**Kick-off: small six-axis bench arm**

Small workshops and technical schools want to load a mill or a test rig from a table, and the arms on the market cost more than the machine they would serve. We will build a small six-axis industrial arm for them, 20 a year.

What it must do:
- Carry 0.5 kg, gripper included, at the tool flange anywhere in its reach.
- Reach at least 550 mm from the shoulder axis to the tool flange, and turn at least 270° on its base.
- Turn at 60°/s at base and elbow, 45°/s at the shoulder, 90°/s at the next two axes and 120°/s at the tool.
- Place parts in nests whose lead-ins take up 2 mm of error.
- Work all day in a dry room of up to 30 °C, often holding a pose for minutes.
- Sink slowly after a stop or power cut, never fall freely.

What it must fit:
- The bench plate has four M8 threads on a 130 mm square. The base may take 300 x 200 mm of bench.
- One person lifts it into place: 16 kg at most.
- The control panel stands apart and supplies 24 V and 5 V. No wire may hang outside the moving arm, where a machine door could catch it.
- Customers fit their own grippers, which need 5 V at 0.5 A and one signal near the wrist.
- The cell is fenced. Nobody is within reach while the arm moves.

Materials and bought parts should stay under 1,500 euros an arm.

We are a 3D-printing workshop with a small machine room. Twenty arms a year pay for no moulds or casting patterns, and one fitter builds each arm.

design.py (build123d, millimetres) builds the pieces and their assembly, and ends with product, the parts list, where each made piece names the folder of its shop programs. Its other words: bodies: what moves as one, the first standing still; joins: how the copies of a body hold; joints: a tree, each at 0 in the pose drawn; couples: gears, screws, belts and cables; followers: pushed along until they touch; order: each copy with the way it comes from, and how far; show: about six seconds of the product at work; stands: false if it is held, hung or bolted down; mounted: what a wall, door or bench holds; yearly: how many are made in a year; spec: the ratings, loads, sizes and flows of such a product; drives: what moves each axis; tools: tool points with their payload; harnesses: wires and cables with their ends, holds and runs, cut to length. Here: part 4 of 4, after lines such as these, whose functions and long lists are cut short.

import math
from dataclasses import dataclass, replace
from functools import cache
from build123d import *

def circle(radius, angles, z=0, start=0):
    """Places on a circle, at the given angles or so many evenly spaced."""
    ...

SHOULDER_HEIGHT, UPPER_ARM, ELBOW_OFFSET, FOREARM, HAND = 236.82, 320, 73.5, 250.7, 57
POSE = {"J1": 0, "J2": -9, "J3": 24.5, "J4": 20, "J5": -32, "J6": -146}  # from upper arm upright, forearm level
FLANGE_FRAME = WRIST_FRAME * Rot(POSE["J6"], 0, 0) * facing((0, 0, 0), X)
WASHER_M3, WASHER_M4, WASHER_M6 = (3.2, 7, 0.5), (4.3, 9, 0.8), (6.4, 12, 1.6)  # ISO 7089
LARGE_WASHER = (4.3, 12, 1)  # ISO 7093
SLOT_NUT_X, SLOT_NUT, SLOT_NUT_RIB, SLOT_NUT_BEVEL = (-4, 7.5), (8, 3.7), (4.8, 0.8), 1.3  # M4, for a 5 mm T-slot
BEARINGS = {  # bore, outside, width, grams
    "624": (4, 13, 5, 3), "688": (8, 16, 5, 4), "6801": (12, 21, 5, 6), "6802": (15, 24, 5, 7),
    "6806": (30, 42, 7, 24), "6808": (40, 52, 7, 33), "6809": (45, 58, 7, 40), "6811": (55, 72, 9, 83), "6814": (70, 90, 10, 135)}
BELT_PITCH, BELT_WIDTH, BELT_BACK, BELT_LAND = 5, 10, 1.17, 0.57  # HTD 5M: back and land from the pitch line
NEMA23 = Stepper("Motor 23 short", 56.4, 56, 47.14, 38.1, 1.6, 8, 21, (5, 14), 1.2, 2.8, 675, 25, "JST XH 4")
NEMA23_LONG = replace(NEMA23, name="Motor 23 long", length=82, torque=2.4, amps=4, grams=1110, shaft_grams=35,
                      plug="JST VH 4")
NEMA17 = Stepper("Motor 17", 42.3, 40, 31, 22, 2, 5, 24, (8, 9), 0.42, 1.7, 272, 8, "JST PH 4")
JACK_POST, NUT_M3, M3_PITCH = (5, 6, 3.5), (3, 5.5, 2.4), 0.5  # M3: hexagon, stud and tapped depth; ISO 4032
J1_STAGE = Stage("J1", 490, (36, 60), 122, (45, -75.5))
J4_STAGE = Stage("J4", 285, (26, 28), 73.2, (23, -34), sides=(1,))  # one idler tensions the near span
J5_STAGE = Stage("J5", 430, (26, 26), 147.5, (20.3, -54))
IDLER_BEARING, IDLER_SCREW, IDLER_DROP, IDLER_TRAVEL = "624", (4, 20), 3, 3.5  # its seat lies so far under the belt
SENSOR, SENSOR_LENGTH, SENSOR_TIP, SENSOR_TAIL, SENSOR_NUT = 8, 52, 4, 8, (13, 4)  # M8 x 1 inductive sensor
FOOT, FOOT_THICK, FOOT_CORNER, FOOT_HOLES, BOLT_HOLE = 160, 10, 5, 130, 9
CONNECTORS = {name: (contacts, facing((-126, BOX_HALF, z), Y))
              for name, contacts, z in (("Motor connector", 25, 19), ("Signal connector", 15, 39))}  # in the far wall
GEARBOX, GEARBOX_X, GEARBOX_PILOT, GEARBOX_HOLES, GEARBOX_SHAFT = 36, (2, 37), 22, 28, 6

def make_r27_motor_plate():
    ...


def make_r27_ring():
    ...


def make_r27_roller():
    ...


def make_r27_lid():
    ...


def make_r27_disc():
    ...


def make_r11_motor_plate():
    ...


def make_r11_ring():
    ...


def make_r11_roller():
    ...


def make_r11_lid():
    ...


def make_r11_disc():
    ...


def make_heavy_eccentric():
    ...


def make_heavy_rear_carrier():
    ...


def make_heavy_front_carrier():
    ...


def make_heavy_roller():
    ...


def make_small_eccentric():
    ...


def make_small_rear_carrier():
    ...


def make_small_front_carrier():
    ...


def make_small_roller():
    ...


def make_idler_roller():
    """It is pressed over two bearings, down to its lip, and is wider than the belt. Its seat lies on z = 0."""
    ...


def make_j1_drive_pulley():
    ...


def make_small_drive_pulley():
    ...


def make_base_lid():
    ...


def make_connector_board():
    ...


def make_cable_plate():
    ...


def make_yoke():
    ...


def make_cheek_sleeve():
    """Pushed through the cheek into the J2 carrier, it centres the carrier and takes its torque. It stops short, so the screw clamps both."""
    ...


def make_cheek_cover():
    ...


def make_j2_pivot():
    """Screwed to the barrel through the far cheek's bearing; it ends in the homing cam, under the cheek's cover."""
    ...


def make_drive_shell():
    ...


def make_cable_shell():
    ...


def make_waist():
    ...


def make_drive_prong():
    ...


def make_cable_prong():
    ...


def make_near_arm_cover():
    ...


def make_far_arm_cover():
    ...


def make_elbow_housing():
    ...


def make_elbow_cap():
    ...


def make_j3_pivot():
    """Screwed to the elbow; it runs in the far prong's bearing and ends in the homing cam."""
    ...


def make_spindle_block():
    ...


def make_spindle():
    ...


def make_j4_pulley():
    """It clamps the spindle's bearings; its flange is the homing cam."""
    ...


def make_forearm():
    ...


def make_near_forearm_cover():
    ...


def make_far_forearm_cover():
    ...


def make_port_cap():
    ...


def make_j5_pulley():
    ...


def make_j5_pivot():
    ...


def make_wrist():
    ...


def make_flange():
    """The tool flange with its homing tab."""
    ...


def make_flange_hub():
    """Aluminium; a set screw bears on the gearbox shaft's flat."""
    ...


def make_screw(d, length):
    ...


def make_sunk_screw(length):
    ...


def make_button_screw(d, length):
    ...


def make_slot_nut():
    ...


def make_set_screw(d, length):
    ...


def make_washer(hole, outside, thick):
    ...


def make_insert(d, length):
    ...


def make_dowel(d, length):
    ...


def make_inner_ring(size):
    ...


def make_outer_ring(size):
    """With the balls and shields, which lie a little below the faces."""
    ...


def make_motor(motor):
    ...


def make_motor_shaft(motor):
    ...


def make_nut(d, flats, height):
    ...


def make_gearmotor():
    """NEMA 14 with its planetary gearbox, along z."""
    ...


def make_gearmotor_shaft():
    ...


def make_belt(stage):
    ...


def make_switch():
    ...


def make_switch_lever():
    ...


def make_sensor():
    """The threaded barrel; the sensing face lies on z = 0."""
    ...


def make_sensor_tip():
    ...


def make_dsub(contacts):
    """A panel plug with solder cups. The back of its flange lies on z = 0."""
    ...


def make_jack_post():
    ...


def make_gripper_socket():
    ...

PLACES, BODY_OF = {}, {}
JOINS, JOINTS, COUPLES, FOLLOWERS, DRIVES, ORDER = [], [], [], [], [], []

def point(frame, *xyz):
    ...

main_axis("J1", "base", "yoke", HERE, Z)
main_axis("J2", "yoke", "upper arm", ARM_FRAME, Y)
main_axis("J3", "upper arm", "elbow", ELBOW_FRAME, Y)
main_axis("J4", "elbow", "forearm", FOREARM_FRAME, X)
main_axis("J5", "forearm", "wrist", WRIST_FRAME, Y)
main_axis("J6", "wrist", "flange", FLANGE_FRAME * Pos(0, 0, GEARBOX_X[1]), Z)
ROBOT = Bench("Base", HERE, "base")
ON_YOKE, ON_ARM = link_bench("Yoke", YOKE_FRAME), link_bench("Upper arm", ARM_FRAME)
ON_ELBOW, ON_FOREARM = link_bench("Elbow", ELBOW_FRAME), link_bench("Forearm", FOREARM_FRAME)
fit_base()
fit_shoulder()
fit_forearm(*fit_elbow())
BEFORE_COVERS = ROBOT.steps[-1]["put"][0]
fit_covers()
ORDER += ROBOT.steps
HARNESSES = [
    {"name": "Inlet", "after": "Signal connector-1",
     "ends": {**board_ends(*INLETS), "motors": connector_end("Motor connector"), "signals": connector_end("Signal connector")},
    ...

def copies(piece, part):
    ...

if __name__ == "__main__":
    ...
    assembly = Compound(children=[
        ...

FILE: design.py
        *copies("J1 drive pulley", make_j1_drive_pulley()),  # J1 drive pulley
        *copies("Idler roller", make_idler_roller()),  # Idler roller
        *copies("Yoke", make_yoke()),  # Yoke
        *copies("Cable shell", make_cable_shell()),  # Cable shell
        *copies("Drive shell", make_drive_shell()),  # Drive shell
        *copies("Heavy eccentric", make_heavy_eccentric()),  # Heavy eccentric
        *copies("Heavy front carrier", make_heavy_front_carrier()),  # Heavy front carrier
        *copies("R27 motor plate", make_r27_motor_plate()),  # R27 motor plate
        *copies("Heavy rear carrier", make_heavy_rear_carrier()),  # Heavy rear carrier
        *copies("Heavy roller", make_heavy_roller()),  # Heavy roller
        *copies("R27 ring", make_r27_ring()),  # R27 ring
        *copies("R27 roller", make_r27_roller()),  # R27 roller
        *copies("R27 disc", make_r27_disc()),  # R27 disc
        *copies("R27 lid", make_r27_lid()),  # R27 lid
        *copies("Waist", make_waist()),  # Waist
        *copies("J2 pivot", make_j2_pivot()),  # J2 pivot
        *copies("Cheek sleeve", make_cheek_sleeve()),  # Cheek sleeve
        *copies("Cable prong", make_cable_prong()),  # Cable prong
        *copies("Elbow housing", make_elbow_housing()),  # Elbow housing
        *copies("J3 pivot", make_j3_pivot()),  # J3 pivot
        *copies("Drive prong", make_drive_prong()),  # Drive prong
        *copies("Spindle block", make_spindle_block()),  # Spindle block
        *copies("Forearm", make_forearm()),  # Forearm
        *copies("Spindle", make_spindle()),  # Spindle
        *copies("Small eccentric", make_small_eccentric()),  # Small eccentric
        *copies("Small front carrier", make_small_front_carrier()),  # Small front carrier
        *copies("R11 motor plate", make_r11_motor_plate()),  # R11 motor plate
        *copies("Small rear carrier", make_small_rear_carrier()),  # Small rear carrier
        *copies("Small roller", make_small_roller()),  # Small roller
        *copies("R11 ring", make_r11_ring()),  # R11 ring
        *copies("R11 roller", make_r11_roller()),  # R11 roller
        *copies("R11 disc", make_r11_disc()),  # R11 disc
        *copies("R11 lid", make_r11_lid()),  # R11 lid
        *copies("Small drive pulley", make_small_drive_pulley()),  # Small drive pulley
        *copies("Flange", make_flange()),  # Flange
        *copies("Flange hub", make_flange_hub()),  # Flange hub
        *copies("Wrist", make_wrist()),  # Wrist
        *copies("J5 pivot", make_j5_pivot()),  # J5 pivot
        *copies("J5 pulley", make_j5_pulley()),  # J5 pulley
        *copies("J4 pulley", make_j4_pulley()),  # J4 pulley
        *copies("Base lid", make_base_lid()),  # Base lid
        *copies("Connector board", make_connector_board()),  # Connector board
        *copies("Elbow cap", make_elbow_cap()),  # Elbow cap
        *copies("Cable plate", make_cable_plate()),  # Cable plate
        *copies("Cheek cover", make_cheek_cover()),  # Cheek cover
        *copies("Port cap", make_port_cap()),  # Port cap
        *copies("Near arm cover", make_near_arm_cover()),  # Near arm cover
        *copies("Near forearm cover", make_near_forearm_cover()),  # Near forearm cover
        *copies("Far arm cover", make_far_arm_cover()),  # Far arm cover
        *copies("Far forearm cover", make_far_forearm_cover()),  # Far forearm cover
        *copies("Bearing 624 inner ring", make_inner_ring("624")),  # Bearing 624 inner ring
        *copies("Bearing 624 outer ring", make_outer_ring("624")),  # Bearing 624 outer ring
        *copies("Bearing 688 inner ring", make_inner_ring("688")),  # Bearing 688 inner ring
        *copies("Bearing 688 outer ring", make_outer_ring("688")),  # Bearing 688 outer ring
        *copies("Bearing 6801 inner ring", make_inner_ring("6801")),  # Bearing 6801 inner ring
        *copies("Bearing 6801 outer ring", make_outer_ring("6801")),  # Bearing 6801 outer ring
        *copies("Bearing 6802 inner ring", make_inner_ring("6802")),  # Bearing 6802 inner ring
        *copies("Bearing 6802 outer ring", make_outer_ring("6802")),  # Bearing 6802 outer ring
        *copies("Bearing 6806 inner ring", make_inner_ring("6806")),  # Bearing 6806 inner ring
        *copies("Bearing 6806 outer ring", make_outer_ring("6806")),  # Bearing 6806 outer ring
        *copies("Bearing 6808 inner ring", make_inner_ring("6808")),  # Bearing 6808 inner ring
        *copies("Bearing 6808 outer ring", make_outer_ring("6808")),  # Bearing 6808 outer ring
        *copies("Bearing 6809 inner ring", make_inner_ring("6809")),  # Bearing 6809 inner ring
        *copies("Bearing 6809 outer ring", make_outer_ring("6809")),  # Bearing 6809 outer ring
        *copies("Bearing 6811 inner ring", make_inner_ring("6811")),  # Bearing 6811 inner ring
        *copies("Bearing 6811 outer ring", make_outer_ring("6811")),  # Bearing 6811 outer ring
        *copies("Bearing 6814 inner ring", make_inner_ring("6814")),  # Bearing 6814 inner ring
        *copies("Bearing 6814 outer ring", make_outer_ring("6814")),  # Bearing 6814 outer ring
        *copies("Button screw M3x4", make_button_screw(3, 4)),  # Button screw M3x4
        *copies("Button screw M4x20", make_button_screw(4, 20)),  # Button screw M4x20
        *copies("Dowel 3x18", make_dowel(3, 18)),  # Dowel 3x18
        *copies("Dowel 3x40", make_dowel(3, 40)),  # Dowel 3x40
        *copies("Dowel 4x10", make_dowel(4, 10)),  # Dowel 4x10
        *copies("Dowel 4x16", make_dowel(4, 16)),  # Dowel 4x16
        *copies("Dowel 4x24", make_dowel(4, 24)),  # Dowel 4x24
        *copies("Dowel 4x40", make_dowel(4, 40)),  # Dowel 4x40
        *copies("Dowel 4x45", make_dowel(4, 45)),  # Dowel 4x45
        *copies("Dowel 4x60", make_dowel(4, 60)),  # Dowel 4x60
        *copies("Dowel 6x20", make_dowel(6, 20)),  # Dowel 6x20
        *copies("Dowel 6x45", make_dowel(6, 45)),  # Dowel 6x45
        *copies("Gearmotor", make_gearmotor()),  # Gearmotor
        *copies("Gearmotor shaft", make_gearmotor_shaft()),  # Gearmotor shaft
        *copies("Gripper socket", make_gripper_socket()),  # Gripper socket
        *copies("Insert M1.6x3", make_insert(1.6, 3)),  # Insert M1.6x3
        *copies("Insert M2x4", make_insert(2, 4)),  # Insert M2x4
        *copies("Insert M3x4", make_insert(3, 4)),  # Insert M3x4
        *copies("Insert M3x5", make_insert(3, 5)),  # Insert M3x5
        *copies("Insert M3x6", make_insert(3, 6)),  # Insert M3x6
        *copies("Insert M4x5", make_insert(4, 5)),  # Insert M4x5
        *copies("Insert M4x6", make_insert(4, 6)),  # Insert M4x6
        *copies("Insert M4x8", make_insert(4, 8)),  # Insert M4x8
        *copies("Insert M6x8", make_insert(6, 8)),  # Insert M6x8
        *copies("J1 belt", make_belt(J1_STAGE)),  # J1 belt
        *copies("J4 belt", make_belt(J4_STAGE)),  # J4 belt
        *copies("J5 belt", make_belt(J5_STAGE)),  # J5 belt
        *copies("Jack post", make_jack_post()),  # Jack post
        *copies("Large washer", make_washer(*LARGE_WASHER)),  # Large washer
        *copies("Motor 17", make_motor(NEMA17)),  # Motor 17
        *copies("Motor 17 shaft", make_motor_shaft(NEMA17)),  # Motor 17 shaft
        *copies("Motor 23 long", make_motor(NEMA23_LONG)),  # Motor 23 long
        *copies("Motor 23 long shaft", make_motor_shaft(NEMA23_LONG)),  # Motor 23 long shaft
        *copies("Motor 23 short", make_motor(NEMA23)),  # Motor 23 short
        *copies("Motor 23 short shaft", make_motor_shaft(NEMA23)),  # Motor 23 short shaft
        *copies("Motor connector", make_dsub(25)),  # Motor connector
        *copies("Nut M3", make_nut(*NUT_M3)),  # Nut M3
        *copies("Screw M1.6x8", make_screw(1.6, 8)),  # Screw M1.6x8
        *copies("Screw M2x8", make_screw(2, 8)),  # Screw M2x8
        *copies("Screw M3x6", make_screw(3, 6)),  # Screw M3x6
        *copies("Screw M3x8", make_screw(3, 8)),  # Screw M3x8
        *copies("Screw M3x10", make_screw(3, 10)),  # Screw M3x10
        *copies("Screw M3x12", make_screw(3, 12)),  # Screw M3x12
        *copies("Screw M3x16", make_screw(3, 16)),  # Screw M3x16
        *copies("Screw M3x20", make_screw(3, 20)),  # Screw M3x20
        *copies("Screw M3x25", make_screw(3, 25)),  # Screw M3x25
        *copies("Screw M3x30", make_screw(3, 30)),  # Screw M3x30
        *copies("Screw M3x35", make_screw(3, 35)),  # Screw M3x35
        *copies("Screw M3x40", make_screw(3, 40)),  # Screw M3x40
        *copies("Screw M3x45", make_screw(3, 45)),  # Screw M3x45
        *copies("Screw M3x55", make_screw(3, 55)),  # Screw M3x55
        *copies("Screw M4x8", make_screw(4, 8)),  # Screw M4x8
        *copies("Screw M4x10", make_screw(4, 10)),  # Screw M4x10
        *copies("Screw M4x12", make_screw(4, 12)),  # Screw M4x12
        *copies("Screw M4x16", make_screw(4, 16)),  # Screw M4x16
        *copies("Screw M4x30", make_screw(4, 30)),  # Screw M4x30
        *copies("Screw M4x35", make_screw(4, 35)),  # Screw M4x35
        *copies("Screw M4x50", make_screw(4, 50)),  # Screw M4x50
        *copies("Screw M6x40", make_screw(6, 40)),  # Screw M6x40
        *copies("Sensor", make_sensor()),  # Sensor
        *copies("Sensor nut", make_nut(SENSOR, *SENSOR_NUT)),  # Sensor nut
        *copies("Sensor tip", make_sensor_tip()),  # Sensor tip
        *copies("Set screw M4x5", make_set_screw(4, 5)),  # Set screw M4x5
        *copies("Set screw M4x8", make_set_screw(4, 8)),  # Set screw M4x8
        *copies("Signal connector", make_dsub(15)),  # Signal connector
        *copies("Slot nut", make_slot_nut()),  # Slot nut
        *copies("Sunk screw M3x8", make_sunk_screw(8)),  # Sunk screw M3x8
        *copies("Sunk screw M3x10", make_sunk_screw(10)),  # Sunk screw M3x10
        *copies("Sunk screw M3x12", make_sunk_screw(12)),  # Sunk screw M3x12
        *copies("Switch", make_switch()),  # Switch
        *copies("Switch lever", make_switch_lever()),  # Switch lever
        *copies("Washer M3", make_washer(*WASHER_M3)),  # Washer M3
        *copies("Washer M4", make_washer(*WASHER_M4)),  # Washer M4
        *copies("Washer M6", make_washer(*WASHER_M6)),  # Washer M6
    ])


def tapped(seats, d, pitch, depth):
    return [{"male": False, "d": d, "pitch": pitch, "from": point(seat, 0, 0, 0), "to": point(seat, 0, 0, -depth)} for seat in seats]


def bought_pieces():
    bought = {}
    standard = {"Screw": "ISO4762", "Sunk screw": "ISO10642", "Button screw": "ISO7380", "Set screw": "ISO4026", "Washer": "ISO7089",
                "Nut": "ISO4032", "Dowel": "ISO2338", "Insert": "INSERT"}
    for piece in PLACES:
        kind, _, size = piece.rpartition(" ")
        if kind in standard:
            bought[piece] = {"bought": f"{standard[kind]} {size}", **({"finish": "zinc steel"} if "screw" in kind.lower() else {})}
    for size, (inside, outside, width, grams) in BEARINGS.items():
        for ring, share in (("inner", 0.35), ("outer", 0.65)):
            bought[f"Bearing {size} {ring} ring"] = {"bought": f"BEARING {size}"} if inside < 30 else {
                "bought": f"thin section ball bearing {size}-2RS, {inside} x {outside} x {width}", "material": "bearing steel",
                "finish": "ground steel", "grams": round(share * grams)}
    for motor in (NEMA23, NEMA23_LONG, NEMA17):
        name = f"hybrid stepper motor {motor.side:.0f} x {motor.length} mm, {motor.torque} N m, {motor.amps} A, {motor.plug} socket"
        bought[motor.name] = {"bought": name, "material": "steel", "finish": "black paint", "grams": motor.grams}
        bought[f"{motor.name} shaft"] = {"bought": name, "material": "steel", "finish": "ground steel", "grams": motor.shaft_grams}
    bought[NEMA17.name]["threads"] = tapped(circle(NEMA17.holes / math.sqrt(2), 4, start=45), 3, M3_PITCH, 4.5)
    for stage in (J1_STAGE, J4_STAGE, J5_STAGE):
        bought[f"{stage.axis} belt"] = {"bought": f"timing belt HTD {stage.length}-5M-{BELT_WIDTH}", "material": "rubber CR",
                                        "finish": "black rubber", "grams": round(stage.length * 0.036)}
    for piece, (contacts, _) in CONNECTORS.items():
        bought[piece] = {"bought": f"D-sub panel plug, {contacts} turned pins with solder cups, 125 V, 7.5 A", "material": "steel",
                         "finish": "nickel", "grams": round(0.5 * contacts)}
    gearmotor = "hybrid stepper motor 35 x 34 mm, 0.13 N m, 0.8 A, with planetary gearbox 19.19:1 and leads"
    switch = "microswitch 13 x 6 with roller lever, 30 V 1 A"
    sensor = "inductive proximity sensor M8 x 1, non-flush, 4 mm, NPN, 24 V, with leads"
    return bought | {
        "Gearmotor": {"bought": gearmotor, "material": "steel", "finish": "steel", "grams": 300,
                      "threads": tapped(circle(GEARBOX_HOLES / 2, 4, GEARBOX_X[1], 45), 3, M3_PITCH, 6)},
        "Gearmotor shaft": {"bought": gearmotor, "material": "steel", "finish": "ground steel", "grams": 8},
        "Switch": {"bought": switch, "material": "PBT", "finish": "black plastic", "grams": 0.7},
        "Switch lever": {"bought": switch, "material": "stainless steel", "finish": "steel", "grams": 0.3},
        "Sensor": {"bought": sensor, "material": "brass", "finish": "nickel", "grams": 11,
                   "threads": [{"male": True, "d": SENSOR, "pitch": 1, "from": [0, 0, -SENSOR_TIP], "to": [0, 0, SENSOR_TAIL - SENSOR_LENGTH]}]},
        "Sensor tip": {"bought": sensor, "material": "PBT", "finish": "#d9a514 plastic", "grams": 0.2},
        "Sensor nut": {"bought": "ISO4035 M8x1", "finish": "nickel"},
        "Large washer": {"bought": "large or penny washer ISO7093 M4, 12 x 1, zinc steel", "material": "mild steel", "finish": "zinc steel",
                         "grams": 0.8},
        "Slot nut": {"bought": "T-slot nut for profile, slot 5, M4, drop-in with ball, steel", "material": "mild steel", "finish": "zinc steel",
                     "grams": 2.4, "threads": tapped([Pos(0, 0, SLOT_NUT_RIB[1])], IDLER_SCREW[0], 0.7, SLOT_NUT_RIB[1] + SLOT_NUT[1])},
        "Jack post": {"bought": "male-female hexagon standoff M3 x 5 + 6, 5.5 across flats, brass", "material": "brass", "finish": "nickel",
                      "grams": 1.23, "threads": [*tapped([Pos(0, 0, JACK_POST[0])], 3, M3_PITCH, JACK_POST[2]), {
                          "male": True, "d": 3, "pitch": M3_PITCH, "from": [0, 0, -1.5 * M3_PITCH], "to": [0, 0, -JACK_POST[1]]}]},
        "Gripper socket": {"bought": "socket strip 1 x 3, 2.54 pitch, 3 A", "material": "PBT", "finish": "black plastic", "grams": 0.3}}


def made_piece(piece):
    kind = piece.partition(" ")[2] if piece.endswith(("roller", "eccentric")) and piece != "Idler roller" else piece
    steel = ("free-cutting steel 11SMnPb30", "steel")
    material, finish = {"roller": ("brass C360", "brass"), "eccentric": steel, "Cheek sleeve": steel,
                        "Flange hub": ("aluminium 6061-T6", "aluminium"), "Connector board": ("FR4", "green plastic"),
                        "Port cap": ("PETG", "#bdb9b4 plastic")}.get(kind, ("PETG", "#9aa4c4 plastic"))
    return {"folder": piece.lower().replace(" ", "_"), "material": material, "finish": finish}


def move(seconds, *angles):
    """A move to the controller's angles of J1 to J6."""
    return {"move": {name: angle - POSE[name] for name, angle in zip(POSE, angles)}, "seconds": seconds}


BOUGHT = bought_pieces()
product = {
    "name": "Six-axis robot arm",
    "yearly": 20,
    "pieces": {piece: BOUGHT.get(piece) or made_piece(piece) for piece in PLACES},
    "bodies": {body: [copy for copy in BODY_OF if BODY_OF[copy] == body] for body in dict.fromkeys(BODY_OF.values())},
    "joins": JOINS,
    "joints": JOINTS,
    "couples": COUPLES,
    "followers": FOLLOWERS,
    "drives": sorted(DRIVES, key=lambda entry: entry["joint"]),
    "tools": [{"on": "Flange-1", "at": point(FLANGE_FRAME, 0, 0, HAND), "payload_kg": 0.5}],
    "harnesses": HARNESSES,
    "order": ORDER,
    "show": [
        move(1.5, -70, 35, 15, 0, 40, -90), move(0.6, -70, 52, 22, 0, 16, -90), move(0.8, -70, 20, 10, 0, 60, -90),
        move(2.5, 80, 15, -5, -75, 70, 90), move(0.6, 70, 35, -25, -80, 60, 120), move(2.3, *POSE.values())],
    "stands": False,
    "mounted": ["Base-1"],
    "spec": {"grams": 14500, "volts": 24, "mates": [["Base-1", f"holes {FOOT_HOLES}"]]},
}
